**Hand-over: bench scanning gantry, after the college visit**

The customer equips measuring labs in technical colleges and wants 60 machines a year. It is a bench-top gantry that carries two laser rangefinder heads over a part, so that students can scan it.

- Together the heads cover 220 mm across and 320 mm deep with no gap. In some lessons both look at one spot from two sides. Head positions and angles change only between lessons: at least 40° inward, 40° forward and 15° back.
- Each head carries 1 kg of the students' own equipment at the lenses, besides its rangefinder.
- Speed: 250 mm/s in depth, 120 mm/s across. Repeatability: 0.05 mm.
- Parts up to 300 mm wide and 140 mm tall stand on the bench beneath.
- Bench space is 600 wide, 700 deep and 320 high. Two people lift the machine: 50 kg at most. It bolts down with M8 from below.
- The customer's rangefinder has a 46 x 20 mm body, two 19 mm barrels at 27 mm pitch, is 39 mm deep, and has four M3 holes on 27.5 x 30 mm. It takes 5 V, 135 mA, and talks over I2C.
- Their cabinet holds the servo drives and emergency stop. It supplies 48 V and 24 V; allow 310 W in normal running. Its leads end in M12 plugs (IEC 61076-2) behind the machine.
- A round optic, 20 mm across and 2 mm thick, travels in depth with the heads, at the left end, at 45°, with an 8 mm clear opening and 8 mm of fore-and-aft setting. They cement it in.
- The rooms are dry and clean. College technicians have hand tools and a bench drill, so wearing parts must come from catalogues.

Works cost: under 4,500 euros without the cabinet.

We have the usual machine shop with sheet-metal, welding and assembly. Suppliers cast, forge, mould, extrude, grind, print, plate and make circuit boards.

The designer's answer:

**What has to move**

The work stands still, so the heads travel in two directions. With both 1 kg payloads I estimate 10 kg moving in depth: bridge and plate 4.5, heads and saddles 1.4, payload 2, and the rest motor and carriages. At 3 m/s² that needs 30 N. Force is easy; stiffness, room and braking distance decide the design.

A moving table loses. To pass 320 mm of work under a fixed bridge it sweeps 640 mm, which leaves 60 mm of the depth for braking, buffers and connectors. A moving bridge sweeps only the 320 mm and its own width.

**Legs and height**

Two ball-screw modules stand on risers at 410 mm centres, and a third crosses them. The risers are 57 mm wide, so 353 mm lies between them, or 331 mm beside the switch distributor. At 150 mm high they put the head's tilt axis 232 mm above the bench. The lowest lens edge at any angle is 232 − √(63² + 23²) = 165 mm up.

Each riser is sawn from 6061 flat bar: 57 × 574 × 150 mm weighs 13 kg before milling. A welded frame would be lighter but needs machining after welding. The 50 kg limit allows the bar.

**Driving both sides**

With one driven side, the far end of the bridge is steered by two guide blocks 43 mm apart. Over 410 mm, 0.01 mm of give there becomes 0.095 mm, nearly twice the repeatability allowed. So each side has its own screw and servo.

The price is a jam case. One side's peak thrust is 2π × 0.95 N·m × 0.85 / 0.010 m = 507 N. If the other side sticks, each block takes 507 × 410 / (2 × 43) = 2.4 kN, against a static rating of 5.6 kN. The drives trip at 0.2 mm of mismatch.

Ball screws win over a direct belt. A 0.1 mm slip at the belt teeth is 0.1 mm at a belt-driven carriage. Through a 20-tooth, 3 mm pulley and a 10 mm lead it is 0.1 × 10/60 = 0.017 mm.

A motor in line would add at least 95 mm with its plugs to a 634 mm machine, past 700. The side motors therefore fold back under their modules into pockets in the risers, and the cross motor lies behind the bridge, each with a 1:1 belt.

**One screw for two heads**

An opposed-thread screw seems natural for two heads. But they must stay 124 mm apart to clear each other, so each would stop 62 mm short of the middle. Two independent drives would work, at the cost of another servo, screw and drive. Spacing changes only between lessons, so the cost aim decides: one 5 mm lead screw drives the right saddle, and a slotted steel tie bar takes the left one along.

The stroke is 126 mm. At 124 mm spacing the heads cover 250 mm without a gap. At the widest spacing, 200 mm, they share only 50 mm of stroke.

All axes use the same 100 W, 0.32 N·m servo. Rated thrust is 171 N a side in depth and 342 N across. Both run at 1,800 of 3,000 rpm for 300 and 150 mm/s. That is more motor than the duty needs, in return for one spare part.

**A bridge that stays straight**

The 60 × 8 mm bridge plate alone, with 80 N at the middle of 410 mm, would sag 0.65 mm (I = 2,560 mm⁴). The module body bolted on it has about 140,000 mm⁴ and brings that to about 0.012 mm. The plate mainly joins and locates.

**Three modules from one section**

The bodies are a 60 × 40 mm channel in 6063. Milled from bar, more than half the metal would become chips, so it is extruded; three bodies a machine share the die. Rail seat and bearing-block bed are milled together, which puts screw and rail in line. Covers are extruded too.

Each screw has a matched 708 angular-contact pair at its drive end and a sliding 626 bearing at the other, so it can grow with heat.

Carriages, blocks and end plates are milled from 6061 bar: at 60 machines a year there is no tooling to repay. Flags, head brackets, cradles and socket plates are laser-cut sheet. Belt guard, board box and cable clamps are printed in nylon powder, which gives their hollow shapes without a mould.

**Setting the angles by hand**

Each head disc turns on a 12 mm hub in its saddle. Two M4 screws pass through arc slots into a steel bow. At 45°, 1 kg hung 61.5 mm below the axis gives 9.81 × 0.0615 × 0.71 = 0.43 N·m. Even 500 N per screw holds 2 × 2 × 0.15 × 500 × 0.0235 = 7 N·m.

Pitch is held by two M6 knobs. Each clamps a 12 mm fibre washer between the head bracket and a 2 mm steel ring on the cradle. The load is about 0.6 N·m with braking. At 800 N a knob and the washer's 4.7 mm friction radius they hold 2 × 0.15 × 800 × 0.0047 = 1.1 N·m. Hand force varies, so this needs a test. Slot ends stop both motions.

**The optic**

A 6 mm plate with a 21 mm recess and a 16 mm bore stands at 45° on a slotted base at the bridge's left end. Past the 4 mm of metal behind the optic, a beam that passes through at 45° finds (16 − 4) × 0.71 = 8.5 mm; a 10 mm bore would leave it only 4.3 mm. The slot gives 10 mm of setting.

**Stopping**

From 300 mm/s, braking takes 0.3² / (2 × 3) = 15 mm, 5 ms of delay adds 1.5, and the switch sits 1 mm past the range: 17.5 mm, with 19 to the nearer buffer. Across, the same sum is 5.5 of 6 mm. That is tight, because the outer head must not reach a side module; 2.7 mm remain when the buffer is touched, and its give has still to be worked out for saddles that coast onto it with the drives cut. A student's hand can be caught there or by the bridge, which the side servos can push with 2 × 507 = 1,014 N, so the machine needs a clear hood whose switch cuts the drives; its room and weight have to be worked out. The model below lacks the hood and the equipment flange named in the check, and must not be released without them.

**Cables**

One chain at the right carries the X motor, encoder and signal cables. Its 28 mm radius is 5.4 diameters of the thickest, so they must be of a highly flexible grade. A small board behind the bridge makes 5 V for the rangefinders and sends I2C onward as differential pairs. Seven M12 connectors sit on the risers' far ends, and one more on each riser's side serves the Y switches.

**Assembly and repair**

Each module is built on the bench. The left one is doweled and tightened. The right one swings on a single dowel until the bridge plate has been run from end to end, and is then tightened parallel. Heads are built on their saddles and set on dowels. A Y motor comes out through its hatch with a spanner. Rails, bearings, belts and switches are catalogue parts; the ball screws are catalogue stock with machined ends.

**Check against the brief**

- Field 220 × 320: met with bare rangefinders, 250 × 355 mm; equipment that forces the heads more than 125 mm apart would leave a gap.
- Both heads on one spot: met with bare rangefinders, but with only 50 mm of common stroke at the widest spacing. From 232 mm up and 124 to 200 mm apart, the beams cross on the bench at 15 to 23° a head; at 40° they cross only from 113 mm above it.
- Angles: met, 45° inward, 45° forward, 20° back.
- 1 kg a head: tilt clamp met; pitch knobs to be tested with their fibre washers; mounting missed. The cradle has no holes for the students' equipment, so it would hang on the rangefinder's housing, and its size is not in the heads' clearances. The cradle needs a bolt-on flange for it, and head spacing and strokes must be worked out again from its largest size, which the customer has yet to give.
- Speed: met, 300 and 150 mm/s.
- Repeatability 0.05 mm: to be tested, at the lenses and from both directions. The belt may take 0.017 mm of it in depth; the ball nuts' axial play isn't specified yet, and our order for the screws must limit it.
- Work 300 × 140: met, 331 × 165 mm with bare rangefinders; equipment that hangs more than 25 mm below the lenses would touch the tallest parts.
- Bench space: met without the hood, 526 × 634 × 286 mm; the cabinet's plugs have about 100 mm behind the connectors.
- Mass: met by estimate without the hood, 43 kg.
- M8 bench fixing, rangefinder and M12 interfaces: met, with eight M8 threads 18 mm deep under the risers, cradle holes on 27.5 × 30 mm, 1 A at 5 V for the two sensors' 0.27 A, I2C through the board, and nine M12 connectors that face back.
- Optic: setting met, 10 mm; opening met, 16 mm square to the plate and 8.5 mm for a beam that passes through at 45°.
- 48 V, 310 W: met by a setting. Acceleration at full speed takes about 9 W in depth, but three servos at rated current could draw 432 W, so each drive is set to 2 A continuous. That allows 3 × 2 × 48 = 288 W, and 7 W at 24 V make 295 W. Each side keeps 171 × 2 / 3 = 114 N in depth, where both together need 30 N.
- Catalogue wearing parts: met for rails, bearings, belts and switches, and for the chain's wear strip, a plain 30 × 6 mm acetal bar with six holes that a college can drill; met between the friction rings and the head brackets, where catalogue M6 fibre washers take the wear; missed for the pitch knobs, which still rub on the head brackets' outer faces as they are tightened, so both need our spares until each knob has a catalogue M6 washer under it and a boss shorter by as much; missed for the screws' machined ends, which need our spares. Will the customer accept the screws as our spares?
- Cost: not costed, so the 4,500 euros aren't shown to hold; parts and work, with the hood and flange, must be priced for 60 a year before release. The single X drive, common servo, shared extrusion and lack of moulds serve it.

The modules' side slots stay open, which suits a clean room and not a dusty one.

design.py (build123d, millimetres) builds the pieces and their assembly, and ends with product, the parts list, where each made piece names the folder of its shop programs. Its other words: bodies: what moves as one, the first standing still; joins: how the copies of a body hold; joints: a tree, each at 0 in the pose drawn; after: joints that move first; holds_by: the pair that keeps a setting, or hand, or load; stops: copies that meet at the end of a range; loops: pins that close a linkage; couples: gears, screws, belts and cables; cables: drawn only; order: each copy with the way it comes from, and how far; show: about six seconds of the product at work; stands: false if it is held, hung or bolted down; mounted: what a wall, door or bench holds; limp: a chain's hinge; yearly: how many are made in a year; spec: the ratings, loads, sizes and flows of such a product; drives: what moves each axis; tools: tool points with their payload; unit: two parts of one bought reducer or screw. Part 1 of 4:

FILE: design.py
"""Dual-head gantry: two ball-screw modules on risers carry a third, whose two saddles each bear a laser rangefinder head."""

import math
from itertools import accumulate
from typing import NamedTuple

from build123d import *


UP, DOWN, LEFT, RIGHT, FRONT, BACK = (0, 0, 1), (0, 0, -1), (-1, 0, 0), (1, 0, 0), (0, -1, 0), (0, 1, 0)
PITCH = {2.5: 0.45, 3: 0.5, 4: 0.7, 5: 0.8, 6: 1, 8: 1.25, 16: 1.5}
CLEAR = {2.5: 2.9, 3: 3.4, 4: 4.5, 5: 5.5, 6: 6.6}
SINK = {3: 6.72, 4: 8.96}  # ISO 10642 heads
RUN_OUT = 2  # pitches drilled beyond a blind thread
LEAD_IN = 0.4
ON_BASE = (Align.CENTER, Align.CENTER, Align.MIN)


class Holes(NamedTuple):
    """Equal holes: their mouths, the way into the metal, diameter and depth (of the thread, if tapped)."""

    at: list
    way: tuple
    d: float
    depth: float
    kind: str = "drilled"  # or tapped, reamed, milled, bored
    through: bool = False
    head: tuple = ()  # counterbore: diameter, depth
    sink: float = 0  # diameter of a 90 degree countersink or lead-in


class Guides(NamedTuple):
    """The guide blocks under a carriage: length overall and of the steel, pitch of their screws along the rail, and their centres."""

    length: float
    steel: float
    pitch: float
    centres: tuple


def pairs(x, ys, z):
    return [(side * x, y, z) for y in ys for side in (-1, 1)]


def polar(radius, degrees):
    return radius * math.cos(math.radians(degrees)), radius * math.sin(math.radians(degrees))


def both_sides(half):
    return half + [(-x, z) for x, z in reversed(half)]


# ---- Layout and pose ----
SIDE_X = 205
SIDE_L, BRIDGE_L = 573, 425
BRIDGE_Y = 520
BRIDGE_END_X = 238  # drive end of the bridge body
Y_RANGE = (-355, 0)
SADDLE_XS = (-75, 121)
SPACING = SADDLE_XS[1] - SADDLE_XS[0]
# The screw drives the right saddle, and a slotted tie bar takes the left one along, at a spacing that is set by hand.
# Closed up, each head passes the middle of the work, and the two stay 4 mm apart at any tilt and pitch
SPACINGS = (124, 200)
SPACING_RANGE = (SPACING - SPACINGS[1], SPACING - SPACINGS[0])
HEAD_REACH = 125  # at any tilt and pitch a head clears the side modules by 7 mm here, and by 2.7 when its carriage meets the buffer
X_RANGE = (SPACINGS[0] - HEAD_REACH - SADDLE_XS[1], HEAD_REACH - SADDLE_XS[1])  # closed up
# A limit switch trips 1 mm past the range. With 5 ms of delay and 3 m/s2, Y stands 17.5 past the range from full speed, and X 5.5.
OVERRUN, Y_SPARE, X_SPARE = 1, 19, 6  # from a range's end to its limit switch, and at least to its buffer
TILTS, TILT_IN, TILT_OUT = (0, 35), 45, 10  # the clamp slots end before a lens barrel can reach a side module
TILT_RANGES = ((-TILT_IN, TILT_OUT), (-TILT_OUT, TILT_IN))
LEAN, LEAN_RANGE = 10, (-45, 20)  # sensor pitch, toward the bridge

# ---- Module: x across, y from the drive end, z from the base ----
BODY_W, BODY_H, FLOOR, CHANNEL_W = 60, 40, 8.5, 42
BODY_REBATE, BODY_SHOULDER, BODY_LAND = (1.5, 3), 36.5, 3
GROOVES, GROOVE = (5.5, 13, 23.5), 0.6
AXIS_Z = 38
SLOT_Z, SLOT_NECK, SLOT_LIP, SLOT_W, SLOT_DEEP = 18, 3.4, 1.8, 6, 5.8  # T-slot for DIN 562 M3 nuts
COVER_W, COVER_TOP, COVER_FLAT, COVER_EDGE, COVER_SKIRT = 52, 57.5, 30, 55, 50
COVER_UNDER, COVER_UNDER_W, COVER_WALL, COVER_STEP = 54.5, 38, 1.8, 0.6
COVER_SCREW_X, COVER_SCREW_Y = 8.5, 42
END_W, END_H, END_T, END_TOP_W = 62, 58.5, 6, 52
FAR_T, FAR_EAVE, FAR_BOSS, FAR_BOSS_Z = 3, (22, 53.2), 5, 23  # the boss stands in the body's channel
SERVO_PCD, SERVO_PILOT = 46, 30  # 40 mm servo flange
SERVO_HOLE = polar(SERVO_PCD / 2, 45)[0]
END_LOW, END_HIGH = (12.7, 15), (24.5, 45.5)
FAR_SCREW_X, FAR_SCREW_Z = 26, (8, 30)

# Size 15 miniature rail between 2.5 mm shoulders; two MGN15C blocks under a side carriage, one MGN15H under a saddle
RAIL_W, RAIL_H, RAIL_PITCH, RAIL_END, RAIL_Z = 15, 10, 40, 20, 6
SEAT_W = RAIL_W + 0.05
SIDE_RAIL, BRIDGE_RAIL = (52, 13), (58, 9)  # start, screws
GUIDE_W, GUIDE_H, GUIDE_GAP, GUIDE_HOLES = 32, 16, 4, 25
# Should one Y side jam, the other's peak thrust puts 2.4 kN on each side block, which is rated 5.6 kN static
SIDE_GUIDES, BRIDGE_GUIDES = Guides(42.1, 26.7, 20, (-42.5, 0.5)), Guides(58.8, 43.4, 25, (11,))
IDLER_GUIDES = BRIDGE_GUIDES._replace(centres=(0,))
GUIDE_TOP = RAIL_Z + GUIDE_H
BASE_SCREW_X, SIDE_BASE_Y, BRIDGE_BASE_Y, BASE_HEAD = 13.5, (170, 255, 340, 425), (71, 175, 267.5, 385), (10, 2)
# Two pins place the left module and two the bridge; the right one has the far pin only, and swings on it until it runs parallel
SIDE_PIN_Y, BRIDGE_PIN_Y, PIN_D, PIN_L, PIN_IN = (215, 495), (100, 360), 5, 12, 8
PIN_SLOT_W, PIN_SLOT_L, PIN_SLOT_DEEP = PIN_D + 0.05, 1, 5  # the near pin stands in a slot along the body, so long between its centres

# Ball screws 12 x 10 and 12 x 5 with flanged nuts of the SFS1210 and SFS1205 pattern
SCREW_D, JOURNAL_D, TAIL_D, Y_LEAD, X_LEAD = 12, 8, 6, 10, 5
NUT_D, SIDE_NUT_L, BRIDGE_NUT_L, FLANGE_D, FLANGE_H, FLANGE_T, NUT_PCD = 24, 32, 20, 40, 30, 10, 32
NUT_HOLES = [polar(NUT_PCD / 2, a) for a in (30, 150, 210, 330)]
NUT_FLOAT = 0.5  # the nut finds the screw's axis before its flange is tightened

# Fixed end: two 708 bearings, a matched pair face to face
BLOCK_L, BLOCK_PLAY, BLOCK_EARS, BLOCK_TOP_W = 50, 0.8, (56, 40.5, 49.5), 37
BLOCK_W = CHANNEL_W - BLOCK_PLAY
BED_W, BED_R = BLOCK_W + 0.05, 6  # the block's bed is milled with the rail's seat, and so sets the screw in line with the rail
FIXED_OD, FIXED_W, FIXED_Y = 22, 7, 34
SPACER_D, SPACER_BORE, SPACER_L, LOCK_NUT_T = 12, JOURNAL_D + 0.1, 5, 4
HUB_BORE, HUB_BORE_L, THROAT_D = 25, 30, 19
CAP_W, CAP_H, CAP_T, CAP_R, CAP_SCREW, CAP_BORE = 38, 28, 6, 3, (14.5, 9), 16
CAP_GAP = 0.7  # the cap clamps the outer rings of even the narrowest pair face to face; the light preload is ground into the pair, whatever the screws' torque
CAP_SPIGOT = (FIXED_OD - 0.1, BLOCK_L + CAP_GAP - FIXED_Y - 2 * FIXED_W)
BUFFER_D, BUFFER_BORE, BUFFER_L, BUFFER_SEAT = 20, 13, 7, 2
LONG_BUFFER_L = 10  # where a nut's screws and nipple come first
# Floating end: one 626 bearing
FLOAT_OD, FLOAT_W = 19, 6
CUP_D, CUP_L, CUP_SEAT, CUP_PRESS, CUP_BORE = 28, 9, 23, 0.05, 14
FLOAT_SEAT = FLOAT_OD + 0.05  # pressing the cup in closes it by 0.03; the outer ring still slides
NEAR_BUFFER, FAR_BUFFER = (seat - BUFFER_SEAT + BUFFER_L for seat in (BLOCK_L + CAP_GAP + CAP_T, FAR_BOSS + CUP_L))  # their faces, from the body's ends

# Folded drive: 3 mm pitch belts on 20-tooth pulleys
BELT_PITCH, TEETH, BELT_W, BELT_T, BELT_Y = 3, 20, 9, 1.3, 17.5
SIDE_BELT, BRIDGE_BELT = 192, 183
PULLEY_OD, PULLEY_RIM, PULLEY_FACE, PULLEY_HUB, PULLEY_HUB_L, SET_SCREW_OFF = 18.34, 22, 10, 19, 7.5, 10
HUB_RECESS = (10, 1)
SIDE_CENTRES, BRIDGE_CENTRES = ((belt - TEETH * BELT_PITCH) / 2 for belt in (SIDE_BELT, BRIDGE_BELT))
WINDOW_Y, WINDOW_W, WINDOW_R, WINDOW_SILL = (11, 24.5), 28, 6, 13
SERVO_W, SERVO_L, SERVO_FLANGE, SERVO_SHAFT = 40, 85, 5, (8, 25)
PLUG_AT, PLUG_W, PLUG_HS, PLUG_IN, PLUG_OUT = (4.5, 12), 8, (12, 9), 8, 10  # motor and encoder plugs in the servo's back
LATCH_W, LATCH_T, LATCH_INSET, BARB, BARB_L = 3, 0.7, 1.5, 0.4, 2
WASHER_T = 0.8  # ISO 7089 M4
MOTOR_DROP = SIDE_CENTRES - AXIS_Z
BRIDGE_MOTOR = (BODY_W / 2 + MOTOR_DROP, AXIS_Z - math.sqrt(BRIDGE_CENTRES**2 - (BODY_W / 2 + MOTOR_DROP) ** 2))
MOUNT_Y, MOUNT_T, MOUNT_W, MOUNT_H, MOUNT_CORNER, FOOT_L, FOOT_T, TENSION = 31.5, 6, 42, 50.5, 3, 20, 5, 3
FOOT_SCREW = (8, 45)
FOOT_RELIEF = (6.5, 2)  # the sole's edges are bevelled, so that the bridge's bracket hangs 0.9 clear of the plate
BLOCK_SCREWS = pairs(15.5, [30], 0) + pairs(FOOT_SCREW[0], [FOOT_SCREW[1]], 0)

# Carriage: y from its middle, the nut's flange toward -y
CARRIAGE_L, CARRIAGE_W, CARRIAGE_TOP, CARRIAGE_TOP_W, CARRIAGE_LIP = 60, 40, 53.5, 38, 2
WING_W, WING_T, WING_TOP, ARM_Z = 72, 7, 60, (43, 49)
WING_X, WING_SCREW_Y, WING_DOWEL_Y = (WING_W - WING_T) / 2, 20, 7
RECESS_W, RECESS = 44, 5  # room for the nut's flange
BRIDGE_NUT_Y = RECESS - CARRIAGE_L / 2
SIDE_NUT_Y = -68  # a nose under the cover takes the long nut and the second block
SIDE_REAR = SIDE_L - FAR_BUFFER - Y_SPARE - BRIDGE_Y - Y_RANGE[1]  # the far buffer and its cup enter between the wings
# Behind the screw each bridge carriage has a tail, which meets its buffer before a head can reach a side module
DRIVEN_TAIL, IDLER_TAIL = (face - HEAD_REACH - X_SPARE for face in (BRIDGE_END_X - NEAR_BUFFER, BRIDGE_L - FAR_BUFFER - BRIDGE_END_X))
PASSAGE_D = SCREW_D + 2
NOSE_SCREW_Z = GUIDE_TOP + 4.5  # the two guide screws in the nose are sunk below the nut
GUIDE_SEAT_W = GUIDE_W + 0.1
DOWEL_D, DOWEL_L, DOWEL_IN, PIN_FIT = 4, 10, 6, 0.02  # reamed under to hold a pin, over to slip on it
FLAG_W, FLAG_Z, FLAG_T, FLAG_R, FLAG_SCREW = 30, (22, 50.5), 1.21, 2, (6, 46)  # it covers its switch all the way to the buffer
BLADE = (22, 42)  # the right saddle's flag hangs so far inward, clear of the X motor
# The tie bar lies on the two flags. Two screws clamp its slot with 1 kN of friction, against 16 N in use; the slot's ends are the stops
TIE_T, TIE_Z, TIE_END, TIE_WASHER = 3.04, (41, FLAG_Z[1]), 12, (3.2, 7, 0.5)
TIE_SLOT = [spacing + way * (FLAG_SCREW[0] - (CLEAR[3] - 3) / 2) for spacing, way in zip(SPACINGS, (-1, 1))]
SWITCH_W, SWITCH_Z, SWITCH_T = 10, (4, 31), 5
SWITCH_LEAD = ((BODY_W + SWITCH_T) / 2, -13)  # where the near Y switch's lead runs along the riser
TRIP = FLAG_W / 2 + OVERRUN
SIDE_SWITCHES = (BRIDGE_Y + Y_RANGE[0] - TRIP, 516, BRIDGE_Y + Y_RANGE[1] + TRIP)  # limit, home, limit
# Each saddle trips the limit at its own end, so the limits hold at any spacing
BRIDGE_SWITCHES = (BRIDGE_END_X - HEAD_REACH + BLADE[0] - OVERRUN, 154, BRIDGE_END_X + HEAD_REACH + TRIP)

# ---- Riser: origin under the middle of its near face ----
RISER_W, RISER_L, RISER_H = 57, 574, 150
# Room for the Y motor, open to the right: a spanner reaches its hexagon screws, and it comes out below the chain tray
WELL_Y, WELL_Z, WELL_DEEP, WELL_R = (7, 156), 62, 53, 8.5
HATCH_Y, HATCH_Z, HATCH_T, HATCH_R, HATCH_EDGE = (4, 168), (50, RISER_H - 1), 1.9, 3, 6  # its cover
DUCT_W, DUCT_DEEP = 16, 21
BAY_W, BAY_Y, BAY_DEEP = 46, 510, 28  # room behind the connectors
# M12 connectors (IEC 61076-2) in M16 holes with a flat, and their plates on the far end
SOCKET_X, SOCKET_Z, SOCKET_OUT_X, SOCKET_PITCH, SOCKET_BACK = 12.5, RISER_H - 16, 41, 26, 22
SOCKET_HOLE, SOCKET_FLAT, SOCKET_NUT = 16.2, 7.1, (19, 2.8)
PANEL_T, PANEL_XS, PANEL_TOP, PANEL_H, PANEL_R, OUTER_SOCKETS = 3.04, ((-28, 28), (-28, 54)), RISER_H - 1, 80, 3, (0, 3)
PANEL_SCREWS = [(x, z) for z in (110, 87) for x in (-18, 18)]
# The Y switches plug into a distributor on each riser's side; its origin is under the home switch
JUNCTION_AT, JUNCTION_Y, JUNCTION_H, JUNCTION_T = (RISER_W / 2, SIDE_SWITCHES[1], 42), (-35, 41), 22, 18
JUNCTION_SCREWS, JUNCTION_PORTS, SWITCH_PLUG_L = ((-29, -16), (30, -16)), (-20, 0, 20), 25

# ---- Bridge plate and what stands on it: x as the machine's, y from the bridge's middle ----
PLATE_X, PLATE_W, PLATE_T = (-244, 280), 60, 8
PLATE_Z = RISER_H + WING_TOP
DECK_Z = PLATE_Z + PLATE_T
BASE_X, BASE_W, BASE_Y, BASE_T, BASE_SLOT, BASE_SCREWS = -211, 26, (-64, 22), 8, (-20, 15), (-15, 10)
BASE_RECESS = (8, 4.3)
POST_AT, POST_TURN, POST_W, POST_H, POST_T = (-0.5, -50), -45, 29, 46, 6
POST_AXIS, POST_BORE, POST_RECESS, POST_FOOT = POST_H - POST_W / 2, 16, (21, 2), 8  # the bore leaves 8.5 mm to a beam at 45 degrees

# ---- Chain and tray ----
CHAIN_X, CHAIN_W, CHAIN_H, CHAIN_R, CHAIN_INSIDE = 258, 24, 14, 28, (18, 10)
LINKS, LINK_PITCH, LINK_TURN, LINK_EYE, LINK_PIN = 26, 20, 42, 12, 4  # the links' joints
CHAIN_FIXED_Y, CHAIN_NECK, CHAIN_TAB, CHAIN_SCREW = 423, 10, 18, (4, 10)  # end brackets
CHAIN_MOVING_Y = BRIDGE_Y - PLATE_W / 2
CHAIN_Z = PLATE_Z - CHAIN_H / 2 - CHAIN_R
CHAIN_WALL = (CHAIN_H - CHAIN_INSIDE[1]) / 2
# The cables take 14.9 of the chain's 18 mm, and bend at 5.4 diameters or more
MOTOR_CABLE, ENCODER_CABLE, SIGNAL_CABLE, THIN_CABLE = 5.2, 4.5, 5.2, 2.9
CHAIN_CABLES, CABLE_PITCH = (MOTOR_CABLE, ENCODER_CABLE, SIGNAL_CABLE), 5.7
SQUEEZE, SNAP = 0.5, 0.3  # by so much a screwed clamp and a snap clip are smaller than their cable
GRIP_W, GRIP_L, GRIP_SCREW, GRIP_HEAD = 31, 8, 11, (6, 2.5)  # a split clamp behind each end of the chain
FIXED_GRIP_Y, MOVING_GRIP_Y = CHAIN_FIXED_Y + CHAIN_TAB + GRIP_L / 2 + 0.5, BRIDGE_Y + 21
STRIP_W, STRIP_T, STRIP_X, STRIP_SCREW_Y = 30, 6, 25, (145, 245)
TRAY_Y, TRAY_L, TRAY_W, TRAY_H, TRAY_WALL, TRAY_LIP = 98, 382, 48, 30, 10, 4
TRAY_X, TRAY_Z = SIDE_X + RISER_W / 2, CHAIN_Z - CHAIN_R - CHAIN_H / 2 - STRIP_T
TRAY_SCREW_Y, TRAY_SCREW_Z = (85, 220, 355), -17
TRAY_RELIEF = (2.5, HATCH_Y[1] + 2 - TRAY_Y)  # the hatch cover slides out from behind the tray

# ---- Saddle: origin on the wing tops, over the carriage's middle ----
SADDLE_W, SADDLE_D, SADDLE_H, SADDLE_T, SADDLE_R = 58, 91, 94, 8, 8
SADDLE_FACE, PIVOT_Z = -52, -46
CLAMP_ANGLES, ARC_W = (30, 150), 4.8  # arc slots
CLIP_T, CLIP_OFF, CLIP_H = 2, 8, 9  # cable clip: its sole, and where the cable lies from its screw
CLIP_AT, PLATE_CLIP_Y = (-CLIP_OFF, -14.5), SWITCH_LEAD[0] - CLIP_OFF
PLATE_CLIP_XS, LEAD_CLIP_X = (-SPACINGS[0] / 2, SPACINGS[0] / 2), -112  # behind the middle of each stroke, and for the left limit switch's lead
LOOP_L, LOOP_R, LOOP_Z = 106, 15, -7  # a head cable's slack loop under the plate: its two legs together, its bends, and the height of its bight

# ---- Head: origin on the disc's face ----
DISC_D, DISC_T, DISC_R, HUB_D, HUB_L, HUB_PLAY, WIRE_BORE = 57, 5, 23.5, 12, 7, 0.04, 8
BOW_R, BOW_T, BOW_SPAN = (18, 29), 4.76, (14, 166)
CRADLE_W, CRADLE_T, CRADLE_BEND, CRADLE_DROP, CRADLE_Y, CRADLE_EAR, CRADLE_STRAIGHT = 48, 1.9, 2, 17.5, (-22.5, 15), 12.5, 6
RING_D, RING_BORE, RING_T = 24, 6.4, 2.04  # friction ring between cradle and bracket
FIBRE_WASHER = (6.4, 12, 1)  # between ring and bracket, where it takes the wear; it clears the stop pin
BRACKET_T, BRACKET_BEND, BRACKET_FOOT_X, BRACKET_H, BRACKET_L, BRACKET_R = 2.66, 2.7, 12, 34, 38, 8
BRACKET_X = CRADLE_W / 2 + RING_T + FIBRE_WASHER[2] + BRACKET_T
CRADLE_PIVOT = (-28, -5)
STOP_R, STOP_D, STOP_L, STOP_SLOT = 8.5, 4, 8, 4.3  # stop pin, steadied by the ring, in an arc slot
KNOB_W, KNOB_L, KNOB_BOSS, KNOB_R, KNOB_TURNS, STUD_L, STUD_IN = 20, 13, (12, 4.5), 1, (60, 30), 35, 9
CLINCH_HOLE, CLINCH_SHANK, CLINCH_NUT = 8.7, (8.75, 1.4), (10, 5)  # the knobs' nuts are clinched in the cradle's cheeks
SENSOR_Y, SENSOR_BODY, SENSOR_EARS, SENSOR_HOLES = -3.5, (46, 20, 13), (35, 36, 3), (27.5, 30)
BARREL_D, BARREL_PITCH, SENSOR_H = 19, 27, 39
WIRE_D, WIRE_Z = 1.1, -8

# ---- Board box and belt guard behind the bridge ----
# The box parts at the height of its plugs, and its lid clamps the six cables on the lower wall. It stands on feet, clear of the plate and the flags.
BOX_AT, BOX_STAND, BOX_FOOT, BOX_SCREW_X = (223, 22), 10, (12, 16, 3), 18  # foot: length, height, and its top above the screw
BOX_L, BOX_YS, BOX_WALL, BOX_RAIL, BOX_R, BOX_POST, LID_H = 112, (-36, 17), 2, 8, 3, 3.5, 12
BOARD_SIZE, BOARD_Z, BOARD_T, BOARD_HOLE_D, BOARD_HOLES = (96, 28), 6.5, 1.6, 2.7, [(x, y) for x in (-44.5, 44.5) for y in (-10.5, 10.5)]
JACKS = {"J1": (8, -31), "J4": (3, -16), "J5": (3, -6), "J2": (6, 7), "J3": (6, 23), "J6": (3, 36)}  # ways, x
JACK_D, JACK_H, JACK_PLUG = 7.6, 4.8, 2  # side entry: the header's depth and height, and what the plug stands out
JACK_Y = (JACK_D - BOARD_SIZE[1]) / 2
BOX_H = BOARD_Z + BOARD_T + JACK_H / 2
LID_SCREWS = [*[(side * (BOX_L / 2 - BOX_POST), 11) for side in (-1, 1)], *[(k * (BOX_L / 2 - BOX_POST - 1), BOX_YS[0] + BOX_RAIL / 2) for k in (-1, 0, 1)]]
GUARD_R, GUARD_WALL, GUARD_Y, GUARD_EAR, GUARD_LUG = 15.5, 2, 8, (4.5, 3), 5
COMB_X, COMB_Z, COMB_MOUTH = (86, 94, 102), -3, 0.8  # the mouth, as a share of its cable


# ---- Sections and hole patterns ----
def body_section():
    side, rebate = BODY_W / 2, BODY_W / 2 - BODY_REBATE[0]
    low = [(rebate, 0), (rebate, BODY_REBATE[1]), (side, BODY_REBATE[1])]
    grooves = [[(side, z - GROOVE), (side - GROOVE, z), (side, z + GROOVE)] for z in GROOVES]
    lip = rebate - BODY_LAND
    high = [(side, BODY_SHOULDER), (rebate, BODY_H), (lip, BODY_H), (CHANNEL_W / 2, BODY_H - lip + CHANNEL_W / 2), (CHANNEL_W / 2, FLOOR)]
    tee = [(side, SLOT_NECK / 2), (side - SLOT_LIP, SLOT_NECK / 2), (side - SLOT_LIP, SLOT_W / 2), (side - SLOT_DEEP, SLOT_W / 2)]
    slot = [(x, SLOT_Z - z) for x, z in tee] + [(x, SLOT_Z + z) for x, z in reversed(tee)]
    plain = low + grooves[0] + grooves[1] + grooves[2] + high
    return low + grooves[0] + grooves[1] + slot + grooves[2] + high + [(-x, z) for x, z in reversed(plain)]


SKIRT_X = COVER_W / 2 - COVER_WALL
COVER_SECTION = (
    both_sides([(COVER_W / 2, COVER_SKIRT), (COVER_W / 2, COVER_EDGE), (COVER_FLAT / 2, COVER_TOP - COVER_STEP), (COVER_FLAT / 2, COVER_TOP)])
    + both_sides([(SKIRT_X, COVER_SKIRT), (SKIRT_X, COVER_EDGE - COVER_WALL), (COVER_UNDER_W / 2, COVER_UNDER)])[::-1]
)
END_OUTLINE = both_sides([(END_W / 2, 0), (END_W / 2, AXIS_Z), (END_TOP_W / 2, END_H)])
FAR_OUTLINE = both_sides([(END_W / 2, 0), (END_W / 2, AXIS_Z), FAR_EAVE, (COVER_FLAT / 2, COVER_UNDER)])
FAR_MID = (FAR_T - FAR_BOSS) / 2
BOSS_OUTLINE = both_sides([(BLOCK_W / 2, FAR_BOSS_Z), (BLOCK_W / 2, COVER_SKIRT), (COVER_FLAT / 2, COVER_UNDER)])
BLOCK_SECTION = both_sides([(BLOCK_W / 2, RAIL_Z), (BLOCK_W / 2, BLOCK_EARS[1]), (BLOCK_EARS[0] / 2, BLOCK_EARS[1]), (BLOCK_EARS[0] / 2, BLOCK_EARS[2]),
                            (BLOCK_TOP_W / 2, BLOCK_EARS[2]), (BLOCK_TOP_W / 2, COVER_UNDER)])
CARRIAGE_SECTION = both_sides([(GUIDE_SEAT_W / 2, GUIDE_TOP), (GUIDE_SEAT_W / 2, GUIDE_TOP - CARRIAGE_LIP), (CARRIAGE_W / 2, GUIDE_TOP - CARRIAGE_LIP),
                               (CARRIAGE_W / 2, ARM_Z[0]), (WING_W / 2, ARM_Z[0]), (WING_W / 2, WING_TOP), (WING_W / 2 - WING_T, WING_TOP),
                               (WING_W / 2 - WING_T, ARM_Z[1]), (CARRIAGE_TOP_W / 2, ARM_Z[1]), (CARRIAGE_TOP_W / 2, CARRIAGE_TOP)])
FOOT_SOLE = [(MOUNT_W / 2, -FOOT_RELIEF[1]), (MOUNT_W / 2 - FOOT_RELIEF[0], 0)]
MOUNT_OUTLINE = both_sides([(MOUNT_W / 2 - MOUNT_CORNER, -MOUNT_H), (MOUNT_W / 2, MOUNT_CORNER - MOUNT_H), *FOOT_SOLE])
MOUNT_SLOTS = [(x * SERVO_HOLE, z * SERVO_HOLE - MOTOR_DROP) for x in (-1, 1) for z in (-1, 1)]
MOUNT_PILOT = SERVO_PILOT + 0.1
OFFSET_FLAG = [(x, z - FLAG_SCREW[1]) for x, z in ((-TIE_END, TIE_Z[0]), (BLADE[0], TIE_Z[0]), (BLADE[0], FLAG_Z[0]), (BLADE[1], FLAG_Z[0]), (BLADE[1], FLAG_Z[1]), (-TIE_END, FLAG_Z[1]))]

WELL_BOX = (WELL_Y[0], WELL_Z, WELL_Y[1], RISER_H + 2 * WELL_R)
BAY_BOX = (-BAY_W / 2, BAY_Y, BAY_W / 2, RISER_L + 2 * WELL_R)
HATCH_SCREWS = [(HATCH_Y[0] + 2 * HATCH_EDGE, HATCH_Z[0] + HATCH_EDGE), (HATCH_Y[1] - HATCH_EDGE, HATCH_Z[0] + HATCH_EDGE), (HATCH_Y[1] - HATCH_EDGE, HATCH_Z[1] - HATCH_EDGE)]

RISER_HATCH = Holes([(RISER_W / 2, y, z) for y, z in HATCH_SCREWS], LEFT, 3, 7, "tapped")
RISER_FEET = Holes(pairs(17, (60, RISER_L - 60), 0), UP, 8, 18, "tapped")
RISER_DOWELS = Holes([(0, y, 0) for y in (30, RISER_L - 30)], UP, 8, 12, "reamed", sink=8.8)
RISER_TOP = Holes(pairs(BASE_SCREW_X, SIDE_BASE_Y, RISER_H), DOWN, 5, 10, "tapped")
RISER_PINS = Holes([(BASE_SCREW_X, y, RISER_H) for y in SIDE_PIN_Y], DOWN, PIN_D - PIN_FIT, PIN_IN + 0.5, "reamed", sink=PIN_D + 0.6)
RISER_JUNCTION = Holes([(RISER_W / 2, JUNCTION_AT[1] + y, JUNCTION_AT[2] + z) for y, z in JUNCTION_SCREWS], LEFT, 4, 9, "tapped")
RISER_SIDE = Holes([(RISER_W / 2, TRAY_Y + y, TRAY_Z + TRAY_SCREW_Z) for y in TRAY_SCREW_Y], LEFT, 5, 12, "tapped")
RISER_END = Holes([(x, RISER_L, z) for x, z in PANEL_SCREWS], FRONT, 4, 9, "tapped")


def rail_holes(start, count):
    return Holes([(0, start + RAIL_END + k * RAIL_PITCH, RAIL_Z) for k in range(count)], DOWN, 3, RAIL_Z, "tapped", True)


def base_holes(ys):
    return Holes(pairs(BASE_SCREW_X, ys, FLOOR), DOWN, CLEAR[5], FLOOR, through=True, head=BASE_HEAD)


def pin_hole(y):
    return Holes([(BASE_SCREW_X, y, 0)], UP, PIN_D + PIN_FIT, FLOOR, "reamed", True, sink=PIN_D + 0.8)


def far_holes(length):
    return Holes([p for z in FAR_SCREW_Z for p in pairs(FAR_SCREW_X, [length], z)], FRONT, 4, 9, "tapped")


def cover_holes(length):
    return Holes(pairs(COVER_SCREW_X, (COVER_SCREW_Y, length + FAR_MID), COVER_TOP), DOWN, CLEAR[3], COVER_TOP - COVER_UNDER, through=True, sink=SINK[3])


BODY_BLOCK = Holes(BLOCK_SCREWS, UP, CLEAR[4], RAIL_Z, through=True, sink=SINK[4])
BODY_MOUNT = Holes([(BODY_W / 2, FOOT_SCREW[1], BRIDGE_MOTOR[1] + side * FOOT_SCREW[0]) for side in (-1, 1)], LEFT, 4, (BODY_W - BED_W) / 2, "tapped", True)

END_PILOT = Holes([(0, -END_T, AXIS_Z)], BACK, SERVO_PILOT, 3, "milled", sink=33)
END_BORE = Holes([(0, END_PILOT.depth - END_T, AXIS_Z)], BACK, HUB_BORE, END_T - END_PILOT.depth, "milled", True)
END_SERVO = Holes([p for z in (-1, 1) for p in pairs(SERVO_HOLE, [-END_T], AXIS_Z + z * SERVO_HOLE)], BACK, 4, END_T, "tapped", True)
END_M4 = Holes(pairs(END_LOW[0], [-END_T], END_LOW[1]), BACK, CLEAR[4], END_T, through=True, head=(7.5, 4.2))
END_M3 = Holes(pairs(END_HIGH[0], [-END_T], END_HIGH[1]), BACK, CLEAR[3], END_T, through=True, head=(6, 3.2))

FAR_SEAT = Holes([(0, -FAR_BOSS, AXIS_Z)], BACK, CUP_SEAT, FAR_BOSS + FAR_T, "bored", True, sink=CUP_SEAT + 1.2)
FAR_SCREWS = Holes(far_holes(FAR_T).at, FRONT, CLEAR[4], FAR_T, through=True)
FAR_COVER = Holes(pairs(COVER_SCREW_X, [FAR_MID], COVER_UNDER), DOWN, 3, 5.8, "tapped")

BLOCK_SEAT = Holes([(0, BLOCK_L, AXIS_Z)], FRONT, FIXED_OD, BLOCK_L - FIXED_Y, "bored", sink=FIXED_OD + 1)
BLOCK_THROAT = Holes([(0, FIXED_Y, AXIS_Z)], FRONT, THROAT_D, FIXED_Y - HUB_BORE_L, "milled", True)
BLOCK_HUB = Holes([(0, 0, AXIS_Z)], BACK, HUB_BORE, HUB_BORE_L, "milled", sink=HUB_BORE + 1)
BLOCK_CAP = Holes([p for z in (-1, 1) for p in pairs(CAP_SCREW[0], [BLOCK_L], AXIS_Z + z * CAP_SCREW[1])], FRONT, 3, 8.2, "tapped")
BLOCK_M4 = Holes(pairs(END_LOW[0], [0], END_LOW[1]), BACK, 4, 7.4, "tapped")
BLOCK_M3 = Holes(pairs(END_HIGH[0], [0], END_HIGH[1]), BACK, 3, 6.2, "tapped")
BLOCK_FEET = Holes([(x, y, RAIL_Z) for x, y, _ in BLOCK_SCREWS], UP, 4, 10.5, "tapped")
BLOCK_COVER = Holes(pairs(COVER_SCREW_X, [COVER_SCREW_Y], COVER_UNDER), DOWN, 3, 5.8, "tapped")
BLOCK_ACCESS = Holes([(0, BELT_Y - SET_SCREW_OFF, COVER_UNDER)], DOWN, 4.5, COVER_UNDER - AXIS_Z - HUB_BORE / 2 + 0.5, through=True)

CAP_RECESS = Holes([(0, CAP_T, 0)], FRONT, BUFFER_D, BUFFER_SEAT, "milled", sink=BUFFER_D + 0.8)
CAP_THROUGH = Holes([(0, CAP_T - BUFFER_SEAT, 0)], FRONT, CAP_BORE, CAP_T - BUFFER_SEAT + CAP_SPIGOT[1], "milled", True)
CAP_SCREWS = Holes([(x, CAP_T, z - AXIS_Z) for x, _, z in BLOCK_CAP.at], FRONT, CLEAR[3], CAP_T, through=True, head=(6, 3.2))


def nut_seat(nut_y, nut_l, rear):
    """The nut's bore, the screw's passage behind it, and the flange's tapped holes."""
    bore, floor = NUT_D + NUT_FLOAT, nut_y + nut_l + 0.5
    return (Holes([(0, nut_y, AXIS_Z)], BACK, bore, floor - nut_y, "milled", sink=bore + 2 * LEAD_IN),
            Holes([(0, floor, AXIS_Z)], BACK, PASSAGE_D, rear - floor, through=True),
            Holes([(x, nut_y, AXIS_Z + z) for x, z in NUT_HOLES], BACK, 4, 7.5, "tapped"))


def guide_rows(guides):
    return [y + side * guides.pitch / 2 for y in guides.centres for side in (-1, 1)]


def guide_holes(ys, sunk=5):
    return Holes(pairs(GUIDE_HOLES / 2, ys, CARRIAGE_TOP), DOWN, CLEAR[3], CARRIAGE_TOP - GUIDE_TOP, through=True, head=(6, sunk))


def flag_holes(side):
    return Holes([(side * WING_W / 2, way * FLAG_SCREW[0], FLAG_SCREW[1]) for way in (-1, 1)], (-side, 0, 0), 3, 6.2, "tapped")


SIDE_NUT_SEAT, BRIDGE_NUT_SEAT = nut_seat(SIDE_NUT_Y, SIDE_NUT_L, SIDE_REAR), nut_seat(BRIDGE_NUT_Y, BRIDGE_NUT_L, DRIVEN_TAIL)
IDLER_PASSAGE = Holes([(0, IDLER_TAIL, AXIS_Z)], FRONT, PASSAGE_D, IDLER_TAIL + CARRIAGE_L / 2, through=True)
NOSE_GUIDE = guide_holes(guide_rows(SIDE_GUIDES)[:1], CARRIAGE_TOP - NOSE_SCREW_Z)
SIDE_GUIDE_HOLES, BRIDGE_GUIDE_HOLES, IDLER_GUIDE_HOLES = map(guide_holes, (guide_rows(SIDE_GUIDES)[1:], guide_rows(BRIDGE_GUIDES), guide_rows(IDLER_GUIDES)))
CARRIAGE_WINGS = Holes(pairs(WING_X, (-WING_SCREW_Y, WING_SCREW_Y), WING_TOP), DOWN, 4, 9.5, "tapped")
CARRIAGE_DOWELS = Holes(pairs(WING_X, (-WING_DOWEL_Y, WING_DOWEL_Y), WING_TOP), DOWN, DOWEL_D - PIN_FIT, DOWEL_IN + 0.5, "reamed", sink=DOWEL_D + 0.6)
CARRIAGE_FLAG, DRIVEN_FLAG = flag_holes(1), flag_holes(-1)  # the driven carriage stands the other way round

MOUNT_FEET = Holes(pairs(FOOT_SCREW[0], [FOOT_SCREW[1] - MOUNT_Y], -FOOT_T), UP, CLEAR[4], FOOT_T, through=True, sink=SINK[4])

PLATE_WINGS = Holes([(x - SIDE_X, y, PLATE_T) for x, y, _ in CARRIAGE_WINGS.at], DOWN, CLEAR[4], PLATE_T, through=True, sink=SINK[4])
# The right carriage finds its own place under wide holes before it is tightened
PLATE_FLOAT = Holes([(x + SIDE_X, y, PLATE_T) for x, y, _ in CARRIAGE_WINGS.at], DOWN, 4.8, PLATE_T, through=True, head=(8, 4.4))
PLATE_DOWELS = Holes([(-SIDE_X - WING_X, side * WING_DOWEL_Y, PLATE_T) for side in (-1, 1)], DOWN, DOWEL_D + PIN_FIT, PLATE_T, "reamed", True, sink=DOWEL_D + 1)
PLATE_MODULE = Holes([(BRIDGE_END_X - y, x, PLATE_T) for x, y, _ in base_holes(BRIDGE_BASE_Y).at], DOWN, 5, PLATE_T, "tapped", True)
PLATE_PINS = Holes([(BRIDGE_END_X - y, BASE_SCREW_X, PLATE_T) for y in BRIDGE_PIN_Y], DOWN, PIN_D - PIN_FIT, PLATE_T, "reamed", True, sink=PIN_D + 0.6)
PLATE_BASE = Holes([(BASE_X, y, PLATE_T) for y in BASE_SCREWS], DOWN, 4, PLATE_T, "tapped", True)
PLATE_CLIPS = Holes([(x, PLATE_CLIP_Y, PLATE_T) for x in (*PLATE_CLIP_XS, LEAD_CLIP_X)], DOWN, 3, PLATE_T, "tapped", True)
PLATE_CHAIN = Holes([(CHAIN_X + side * CHAIN_SCREW[0], CHAIN_SCREW[1] - PLATE_W / 2, PLATE_T) for side in (-1, 1)], DOWN, 3, PLATE_T, "tapped", True)
PLATE_GRIP = Holes([(CHAIN_X + side * GRIP_SCREW, MOVING_GRIP_Y - BRIDGE_Y, 0) for side in (-1, 1)], UP, 3, 5.3, "tapped")

POST_FEET = Holes(pairs(POST_FOOT, [0], 0), UP, 3, 7.2, "tapped")
POST_STEP = Holes([(0, -POST_T / 2, POST_AXIS)], BACK, *POST_RECESS, "milled")
POST_HOLE = Holes([(0, POST_RECESS[1] - POST_T / 2, POST_AXIS)], BACK, POST_BORE, POST_T - POST_RECESS[1], through=True)
BASE_POST = Holes([(POST_AT[0] + x, POST_AT[1] + y, 0) for x, y in (polar(side * POST_FOOT, POST_TURN) for side in (-1, 1))], UP, CLEAR[3], BASE_T, through=True, sink=SINK[3])

CHAIN_FEET = [(CHAIN_X - TRAY_X + side * CHAIN_SCREW[0], CHAIN_FIXED_Y + CHAIN_SCREW[1] - TRAY_Y) for side in (-1, 1)]
GRIP_FEET = [(CHAIN_X - TRAY_X + side * GRIP_SCREW, FIXED_GRIP_Y - TRAY_Y) for side in (-1, 1)]
GRIP_SCREWS = Holes(pairs(GRIP_SCREW, [0], CHAIN_H / 2), DOWN, CLEAR[3], CHAIN_H / 2, through=True, head=GRIP_HEAD)
TRAY_SCREWS = Holes([(TRAY_WALL, y, TRAY_SCREW_Z) for y in TRAY_SCREW_Y], LEFT, CLEAR[5], TRAY_WALL, through=True)
TRAY_TAPS = Holes([(x, y, 0) for x, y in CHAIN_FEET + GRIP_FEET + [(STRIP_X, y) for y in STRIP_SCREW_Y]], DOWN, 3, TRAY_WALL - TRAY_LIP, "tapped", True)
STRIP_SCREWS = Holes([(0, y, STRIP_T) for y in STRIP_SCREW_Y], DOWN, CLEAR[3], STRIP_T, through=True, sink=SINK[3])
STRIP_CHAIN = Holes([(x - STRIP_X, y, STRIP_T) for x, y in CHAIN_FEET], DOWN, CLEAR[3], STRIP_T, through=True)
STRIP_GRIP = STRIP_CHAIN._replace(at=[(x - STRIP_X, y, STRIP_T) for x, y in GRIP_FEET])

SADDLE_SCREWS = Holes([(y, x, SADDLE_T) for x, y, _ in CARRIAGE_WINGS.at], DOWN, CLEAR[4], SADDLE_T, through=True, sink=SINK[4])
SADDLE_DOWELS = Holes([(side * WING_DOWEL_Y, WING_X, 0) for side in (-1, 1)], UP, DOWEL_D + PIN_FIT, DOWEL_L - DOWEL_IN + 0.7, "reamed", sink=DOWEL_D + 0.6)
SADDLE_PIVOT = Holes([(0, SADDLE_FACE, PIVOT_Z)], BACK, HUB_D, SADDLE_T, "reamed", True, sink=HUB_D + 1)
SADDLE_CLIP = Holes([(CLIP_AT[0], SADDLE_FACE + SADDLE_T, PIVOT_Z + CLIP_AT[1])], FRONT, 3, SADDLE_T, "tapped", True)
ARC_PLAY = math.degrees((ARC_W - 4) / 2 / DISC_R)


def clamp_spans(tilts):
    """The arc slots of a saddle whose head tilts over this range; their ends are its stops."""
    return [(angle - tilts[1] + ARC_PLAY, angle - tilts[0] - ARC_PLAY) for angle in CLAMP_ANGLES]


def on_disc(angles, y):
    return [(x, y, z) for x, z in (polar(DISC_R, a) for a in angles)]


DISC_BORE = Holes([(0, DISC_T + HUB_L, 0)], FRONT, WIRE_BORE, DISC_T + HUB_L, "reamed", True, sink=WIRE_BORE + 2 * LEAD_IN)
DISC_PLAIN = Holes(on_disc((*CLAMP_ANGLES, 90, 270), 0), BACK, CLEAR[4], DISC_T, through=True)
DISC_TAPS = Holes(on_disc([-a for a in CLAMP_ANGLES], 0), BACK, 4, DISC_T, "tapped", True)
BOW_TAPS = Holes([(*polar(DISC_R, a), BOW_T) for a in CLAMP_ANGLES], DOWN, 4, BOW_T, "tapped", True)
CRADLE_STOPS = [Holes([(side * CRADLE_W / 2, 0, STOP_R)], (-side, 0, 0), STOP_D - PIN_FIT, CRADLE_T, "reamed", True) for side in (-1, 1)]
CRADLE_NUTS = [Holes([(side * CRADLE_W / 2, 0, 0)], (-side, 0, 0), CLINCH_HOLE, CRADLE_T, "reamed", True) for side in (-1, 1)]
SENSOR_SCREWS = [(x * SENSOR_HOLES[0] / 2, SENSOR_Y + y * SENSOR_HOLES[1] / 2) for x in (-1, 1) for y in (-1, 1)]
STOP_SPAN = [90 + a - way * math.degrees((STOP_SLOT - STOP_D) / 2 / STOP_R) for a, way in zip(LEAN_RANGE, (-1, 1))]
RING_PIN = Holes([(STOP_R, 0, RING_T)], DOWN, STOP_D + PIN_FIT, RING_T, "reamed", True)
KNOB_TAP = Holes([(0, 0, 0)], UP, 6, STUD_IN + 2, "tapped")


def bracket_holes(side):
    return Holes([p for p in on_disc((30, 150, 210, 330), 0) if p[0] * side > 0], FRONT, CLEAR[4], BRACKET_T, through=True)


def sockets(outer):
    """Connector places on a plate, from its top edge: motor, encoder, then the column beside the riser."""
    z = SOCKET_Z - PANEL_TOP
    return [(-SOCKET_X, z), (SOCKET_X, z)] + [(SOCKET_OUT_X, z - k * SOCKET_PITCH) for k in range(outer)]


PANEL_HOLES = Holes([(x, PANEL_T, z - PANEL_TOP) for x, z in PANEL_SCREWS], FRONT, CLEAR[4], PANEL_T, through=True)


# ---- Modelling helpers ----
def facing(point, way, x=None):
    """The place at point whose z runs along way."""
    return Plane(point, x_dir=x or (BACK if abs(way[0]) > 0.9 else RIGHT), z_dir=way).location


def across(y):
    """The sketch plane (x, z) at y."""
    return Plane.XZ.offset(-y)


def half_section(points):
    """A closed (radius, z) outline to revolve about z."""
    with BuildSketch(Plane.XZ) as sketch:
        Polygon(*points, align=None)
    return sketch.sketch


def hole_shape(h):
    r = h.d / 2
    mouth = [(h.head[0] / 2, 0), (h.head[0] / 2, h.head[1]), (r, h.head[1])] if h.head else [(h.sink / 2, 0), (r, h.sink / 2 - r)] if h.sink else [(r, 0)]
    if h.through or h.kind in ("milled", "bored"):
        floor = [(r, h.depth), (0, h.depth)]
    elif h.kind == "tapped":
        core, deep = r - PITCH[h.d] / 2, h.depth + RUN_OUT * PITCH[h.d]
        floor = [(r, h.depth), (core, h.depth), (core, deep), (0, deep + 0.6 * core)]
    else:
        floor = [(r, h.depth), (0, h.depth + 0.6 * r)]
    with BuildPart() as shape:
        revolve(half_section([(0, 0), *mouth, *floor]), Axis.Z)
    return shape.part


def drill(*patterns):
    """Cuts the holes in the part that is being built."""
    for h in patterns:
        shape = hole_shape(h)
        with Locations(*[facing(p, h.way) for p in h.at]):
            add(shape, mode=Mode.SUBTRACT)


def arc_slot(plane, radius, span, width):
    with BuildSketch(plane) as sketch:
        with BuildLine() as line:
            CenterArc((0, 0), radius, span[0], span[1] - span[0])
        SlotArc(line.edge(), width)
    return sketch.sketch


# ---- Made pieces ----
def make_riser():
    with BuildPart() as riser:
        Box(RISER_W, RISER_L, RISER_H, align=(Align.CENTER, Align.MIN, Align.MIN))
        for plane, (x0, y0, x1, y1), deep in ((Plane.YZ.offset(RISER_W / 2), WELL_BOX, WELL_DEEP), (Plane.XY.offset(RISER_H), BAY_BOX, BAY_DEEP)):
            with BuildSketch(plane):
                with Locations((x0, y0)):
                    RectangleRounded(x1 - x0, y1 - y0, WELL_R, align=(Align.MIN, Align.MIN))
            extrude(amount=-deep, mode=Mode.SUBTRACT)
        with Locations((0, WELL_Y[1], RISER_H)):
            Box(DUCT_W, BAY_Y - WELL_Y[1], DUCT_DEEP, align=(Align.CENTER, Align.MIN, Align.MAX), mode=Mode.SUBTRACT)
        drill(RISER_FEET, RISER_DOWELS, RISER_TOP, RISER_PINS, RISER_SIDE, RISER_HATCH, RISER_JUNCTION, RISER_END)
    return riser.part


def make_hatch_cover():
    """x runs along the riser, y up it."""
    with BuildPart() as cover:
        with BuildSketch():
            with Locations((sum(HATCH_Y) / 2, sum(HATCH_Z) / 2)):
                RectangleRounded(HATCH_Y[1] - HATCH_Y[0], HATCH_Z[1] - HATCH_Z[0], HATCH_R)
            with Locations(*HATCH_SCREWS):
                Circle(CLEAR[3] / 2, mode=Mode.SUBTRACT)
        extrude(amount=HATCH_T)
    return cover.part


def module_body(length, rail, base_ys, pin_ys):
    with BuildPart() as body:
        with BuildSketch(across(0)):
            Polygon(*body_section(), align=None)
        extrude(amount=length, dir=BACK)
        with Locations((0, length / 2, RAIL_Z)):
            Box(SEAT_W, length, FLOOR - RAIL_Z, align=ON_BASE, mode=Mode.SUBTRACT)
        with BuildSketch(Plane.XY.offset(RAIL_Z)):
            RectangleRounded(BED_W, 2 * (BLOCK_L + BED_R), BED_R)
        extrude(amount=FLOOR - RAIL_Z, mode=Mode.SUBTRACT)
        with BuildSketch():
            with Locations((BASE_SCREW_X, pin_ys[0])):
                SlotCenterToCenter(PIN_SLOT_L, PIN_SLOT_W, rotation=90)
        extrude(amount=PIN_SLOT_DEEP, mode=Mode.SUBTRACT)
        chamfer(body.edges(Select.LAST).group_by(Axis.Z)[0], LEAD_IN)
        drill(rail_holes(*rail), base_holes(base_ys), pin_hole(pin_ys[1]), far_holes(length), BODY_BLOCK)
    return body.part


def belt_window(z):
    with BuildSketch(Plane.XY.offset(z)) as sketch:
        with Locations((0, sum(WINDOW_Y) / 2)):
            RectangleRounded(WINDOW_W, WINDOW_Y[1] - WINDOW_Y[0], WINDOW_R)
    return sketch.sketch


def belt_notch():
    with BuildSketch(Plane.XY.offset(WINDOW_SILL)) as sketch:
        with Locations((0, WINDOW_Y[0])):
            Rectangle(BODY_W, WINDOW_Y[1] - WINDOW_Y[0], align=(Align.MIN, Align.MIN))
    return sketch.sketch


def make_side_body():
    blank = module_body(SIDE_L, SIDE_RAIL, SIDE_BASE_Y, SIDE_PIN_Y)
    with BuildPart() as body:
        add(blank)
        extrude(belt_window(0), amount=RAIL_Z, mode=Mode.SUBTRACT)
    return body.part

def make_bridge_body():
    blank = module_body(BRIDGE_L, BRIDGE_RAIL, BRIDGE_BASE_Y, BRIDGE_PIN_Y)
    with BuildPart() as body:
        add(blank)
        extrude(belt_notch(), amount=BODY_H, mode=Mode.SUBTRACT)
        drill(BODY_MOUNT)
    return body.part


def module_cover(length):
    with BuildPart() as cover:
        with BuildSketch(across(0)):
            Polygon(*COVER_SECTION, align=None)
        extrude(amount=length + FAR_T, dir=BACK)
        drill(cover_holes(length))
    return cover.part


def make_side_cover():
    return module_cover(SIDE_L)


def make_bridge_cover():
    return module_cover(BRIDGE_L)


def make_drive_end_plate():
    with BuildPart() as plate:
        with BuildSketch(across(0)):
            Polygon(*END_OUTLINE, align=None)
        extrude(amount=END_T, dir=FRONT)
        drill(END_PILOT, END_BORE, END_SERVO, END_M4, END_M3)
    return plate.part


def make_far_end_plate():
    with BuildPart() as plate:
        with BuildSketch(across(0)):
            Polygon(*FAR_OUTLINE, align=None)
        extrude(amount=FAR_T, dir=BACK)
        with BuildSketch(across(0)):
            Polygon(*BOSS_OUTLINE, align=None)
        extrude(amount=FAR_BOSS, dir=FRONT)
        drill(FAR_SEAT, FAR_SCREWS, FAR_COVER)
    return plate.part


def make_bearing_block():
    """Its walls are closed all round the belt, which leaves through the sole."""
    with BuildPart() as block:
        with BuildSketch(across(0)):
            Polygon(*BLOCK_SECTION, align=None)
        extrude(amount=BLOCK_L, dir=BACK)
        extrude(belt_window(RAIL_Z), amount=COVER_UNDER, mode=Mode.SUBTRACT)
        drill(BLOCK_SEAT, BLOCK_THROAT, BLOCK_HUB, BLOCK_CAP, BLOCK_M4, BLOCK_M3, BLOCK_FEET, BLOCK_COVER, BLOCK_ACCESS)
    return block.part


def make_bridge_bearing_block():
    """The bridge's belt leaves through the rear wall, under its guard."""
    blank = make_bearing_block()
    with BuildPart() as block:
        add(blank)
        extrude(belt_notch(), amount=COVER_UNDER, mode=Mode.SUBTRACT)
    return block.part


def make_bearing_cap():
    with BuildPart() as cap:
        with BuildSketch(across(0)):
            RectangleRounded(CAP_W, CAP_H, CAP_R)
        extrude(amount=CAP_T, dir=BACK)
        with BuildSketch(across(0)):
            Circle(CAP_SPIGOT[0] / 2)
        extrude(amount=CAP_SPIGOT[1], dir=FRONT)
        chamfer(cap.faces().sort_by(Axis.Y)[0].edges(), LEAD_IN)
        drill(CAP_RECESS, CAP_THROUGH, CAP_SCREWS)
    return cap.part


def make_bearing_cup():
    """z = 0 is the shoulder that bears on the far end plate."""
    seat, top, lead = (CUP_SEAT + CUP_PRESS) / 2, FAR_BOSS + FAR_T, LEAD_IN
    with BuildPart() as cup:
        revolve(half_section([(seat - lead, top), (seat, top - lead), (seat, 0), (CUP_D / 2, 0), (CUP_D / 2, lead - CUP_L), (CUP_D / 2 - lead, -CUP_L),
                              (BUFFER_D / 2 + lead, -CUP_L), (BUFFER_D / 2, lead - CUP_L), (BUFFER_D / 2, BUFFER_SEAT - CUP_L), (CUP_BORE / 2, BUFFER_SEAT - CUP_L),
                              (CUP_BORE / 2, 0), (FLOAT_SEAT / 2, 0), (FLOAT_SEAT / 2, top - lead), (FLOAT_SEAT / 2 + lead, top)]), Axis.Z)
    return cup.part


def make_bearing_spacer():
    with BuildPart() as spacer:
        Cylinder(SPACER_D / 2, SPACER_L, align=ON_BASE)
        Hole(SPACER_BORE / 2)
        chamfer(spacer.edges().filter_by(GeomType.CIRCLE), LEAD_IN)
    return spacer.part


def make_side_carriage():
    with BuildPart() as carriage:
        with BuildSketch(across(CARRIAGE_L / 2)):
            Polygon(*CARRIAGE_SECTION, align=None)
        extrude(amount=CARRIAGE_L / 2 - SIDE_NUT_Y, dir=FRONT)
        with Locations(*pairs((CARRIAGE_W + WING_W) / 2, [-CARRIAGE_L / 2], 0)):
            Box(WING_W, CARRIAGE_L, WING_TOP, align=(Align.CENTER, Align.MAX, Align.MIN), mode=Mode.SUBTRACT)
        with Locations((0, SIDE_REAR, 0)):
            Box(RECESS_W, CARRIAGE_L, WING_TOP, align=(Align.CENTER, Align.MIN, Align.MIN), mode=Mode.SUBTRACT)
        drill(*SIDE_NUT_SEAT, NOSE_GUIDE, SIDE_GUIDE_HOLES, CARRIAGE_WINGS, CARRIAGE_DOWELS, CARRIAGE_FLAG)
    return carriage.part


def bridge_carriage(tail, side):
    """The blank, with its tail on that side of the screw."""
    with BuildPart() as carriage:
        with BuildSketch(across(0)):
            Polygon(*CARRIAGE_SECTION, align=None)
        extrude(amount=CARRIAGE_L / 2, both=True)
        with BuildSketch(across(CARRIAGE_L / 2)):
            Polygon(*CARRIAGE_SECTION, align=None)
            with Locations((side * CARRIAGE_W / 4, WING_TOP / 2)):
                Rectangle(CARRIAGE_W / 2, WING_TOP, mode=Mode.INTERSECT)
        extrude(amount=tail - CARRIAGE_L / 2, dir=BACK)
        drill(CARRIAGE_WINGS, CARRIAGE_DOWELS)
    return carriage.part


def make_carriage():
    blank = bridge_carriage(DRIVEN_TAIL, -1)
    with BuildPart() as carriage:
        add(blank)
        with Locations((0, BRIDGE_NUT_Y - RECESS / 2, 0)):
            Box(RECESS_W, RECESS, WING_TOP, align=ON_BASE, mode=Mode.SUBTRACT)
        drill(*BRIDGE_NUT_SEAT, BRIDGE_GUIDE_HOLES, DRIVEN_FLAG)
    return carriage.part


def make_idler_carriage():
    """It has no nut: the screw passes through it with 1 mm all round."""
    blank = bridge_carriage(IDLER_TAIL, 1)
    with BuildPart() as carriage:
        add(blank)
        drill(IDLER_PASSAGE, IDLER_GUIDE_HOLES, CARRIAGE_FLAG)
    return carriage.part


def make_tie_bar():
    """Origin between its two screws on the driven carriage; x runs toward the idler."""
    with BuildPart() as bar:
        with BuildSketch():
            with Locations((SPACINGS[1] / 2, sum(TIE_Z) / 2 - FLAG_SCREW[1])):
                RectangleRounded(SPACINGS[1] + 2 * TIE_END, TIE_Z[1] - TIE_Z[0], FLAG_R)
            with GridLocations(2 * FLAG_SCREW[0], 0, 2, 1):
                Circle(CLEAR[3] / 2, mode=Mode.SUBTRACT)
            with Locations((sum(TIE_SLOT) / 2, 0)):
                SlotCenterToCenter(TIE_SLOT[1] - TIE_SLOT[0], CLEAR[3], mode=Mode.SUBTRACT)
        extrude(amount=TIE_T)
    return bar.part


def make_motor_bracket():
    """The foot's sole is z = 0; the slots let the motor slide to tension the belt."""
    with BuildPart() as bracket:
        with BuildSketch(across(0)):
            Polygon(*MOUNT_OUTLINE, align=None)
            with Locations((0, -MOTOR_DROP)):
                SlotCenterToCenter(TENSION, MOUNT_PILOT, rotation=90, mode=Mode.SUBTRACT)
            with Locations(*MOUNT_SLOTS):
                SlotCenterToCenter(TENSION, CLEAR[4], rotation=90, mode=Mode.SUBTRACT)
        extrude(amount=MOUNT_T, dir=BACK)
        with BuildSketch(across(0)):
            Polygon(*both_sides([(MOUNT_W / 2, -FOOT_T), *FOOT_SOLE]), align=None)
        extrude(amount=FOOT_L, dir=BACK)
        drill(MOUNT_FEET)
    return bracket.part


def make_switch_flag():
    with BuildPart() as flag:
        with BuildSketch():
            with Locations((0, sum(FLAG_Z) / 2 - FLAG_SCREW[1])):
                RectangleRounded(FLAG_W, FLAG_Z[1] - FLAG_Z[0], FLAG_R)
            with GridLocations(2 * FLAG_SCREW[0], 0, 2, 1):
                Circle(CLEAR[3] / 2, mode=Mode.SUBTRACT)
        extrude(amount=FLAG_T)
    return flag.part


def make_offset_flag():
    with BuildPart() as flag:
        with BuildSketch() as sketch:
            Polygon(*OFFSET_FLAG, align=None)
            fillet(sketch.vertices(), FLAG_R)
            with GridLocations(2 * FLAG_SCREW[0], 0, 2, 1):
                Circle(CLEAR[3] / 2, mode=Mode.SUBTRACT)
        extrude(amount=FLAG_T)
    return flag.part


def make_bridge_plate():
    with BuildPart() as plate:
        with Locations((sum(PLATE_X) / 2, 0, 0)):
            Box(PLATE_X[1] - PLATE_X[0], PLATE_W, PLATE_T, align=ON_BASE)
        drill(PLATE_WINGS, PLATE_FLOAT, PLATE_DOWELS, PLATE_MODULE, PLATE_PINS, PLATE_BASE, PLATE_CLIPS, PLATE_CHAIN, PLATE_GRIP)
    return plate.part


def make_bracket_base():
    with BuildPart() as base:
        with Locations((0, sum(BASE_Y) / 2, 0)):
            Box(BASE_W, BASE_Y[1] - BASE_Y[0], BASE_T, align=ON_BASE)
        for width, deep in (BASE_RECESS, (CLEAR[4], BASE_T)):
            with BuildSketch(Plane.XY.offset(BASE_T)):
                with Locations((0, sum(BASE_SLOT) / 2)):
                    SlotCenterToCenter(BASE_SLOT[1] - BASE_SLOT[0], width, rotation=90)
            extrude(amount=-deep, mode=Mode.SUBTRACT)
        drill(BASE_POST)
    return base.part


def make_end_bracket():
    with BuildPart() as post:
        Box(POST_W, POST_T, POST_H, align=ON_BASE)
        drill(POST_STEP, POST_HOLE, POST_FEET)
    return post.part


def make_chain_tray():
    """Origin on the floor of the tray, at the riser's side."""
    with BuildPart() as tray:
        with BuildSketch(across(0)):
            Polygon((0, TRAY_LIP - TRAY_H), (TRAY_WALL, TRAY_LIP - TRAY_H), (TRAY_WALL, TRAY_LIP - TRAY_WALL), (TRAY_W, TRAY_LIP - TRAY_WALL),
                    (TRAY_W, TRAY_LIP), (TRAY_W - TRAY_LIP, TRAY_LIP), (TRAY_W - TRAY_LIP, 0), (0, 0), align=None)
        extrude(amount=TRAY_L, dir=BACK)
        Box(*TRAY_RELIEF, 2 * TRAY_H, align=(Align.MIN, Align.MIN, Align.CENTER), mode=Mode.SUBTRACT)
        drill(TRAY_SCREWS, TRAY_TAPS)
    return tray.part
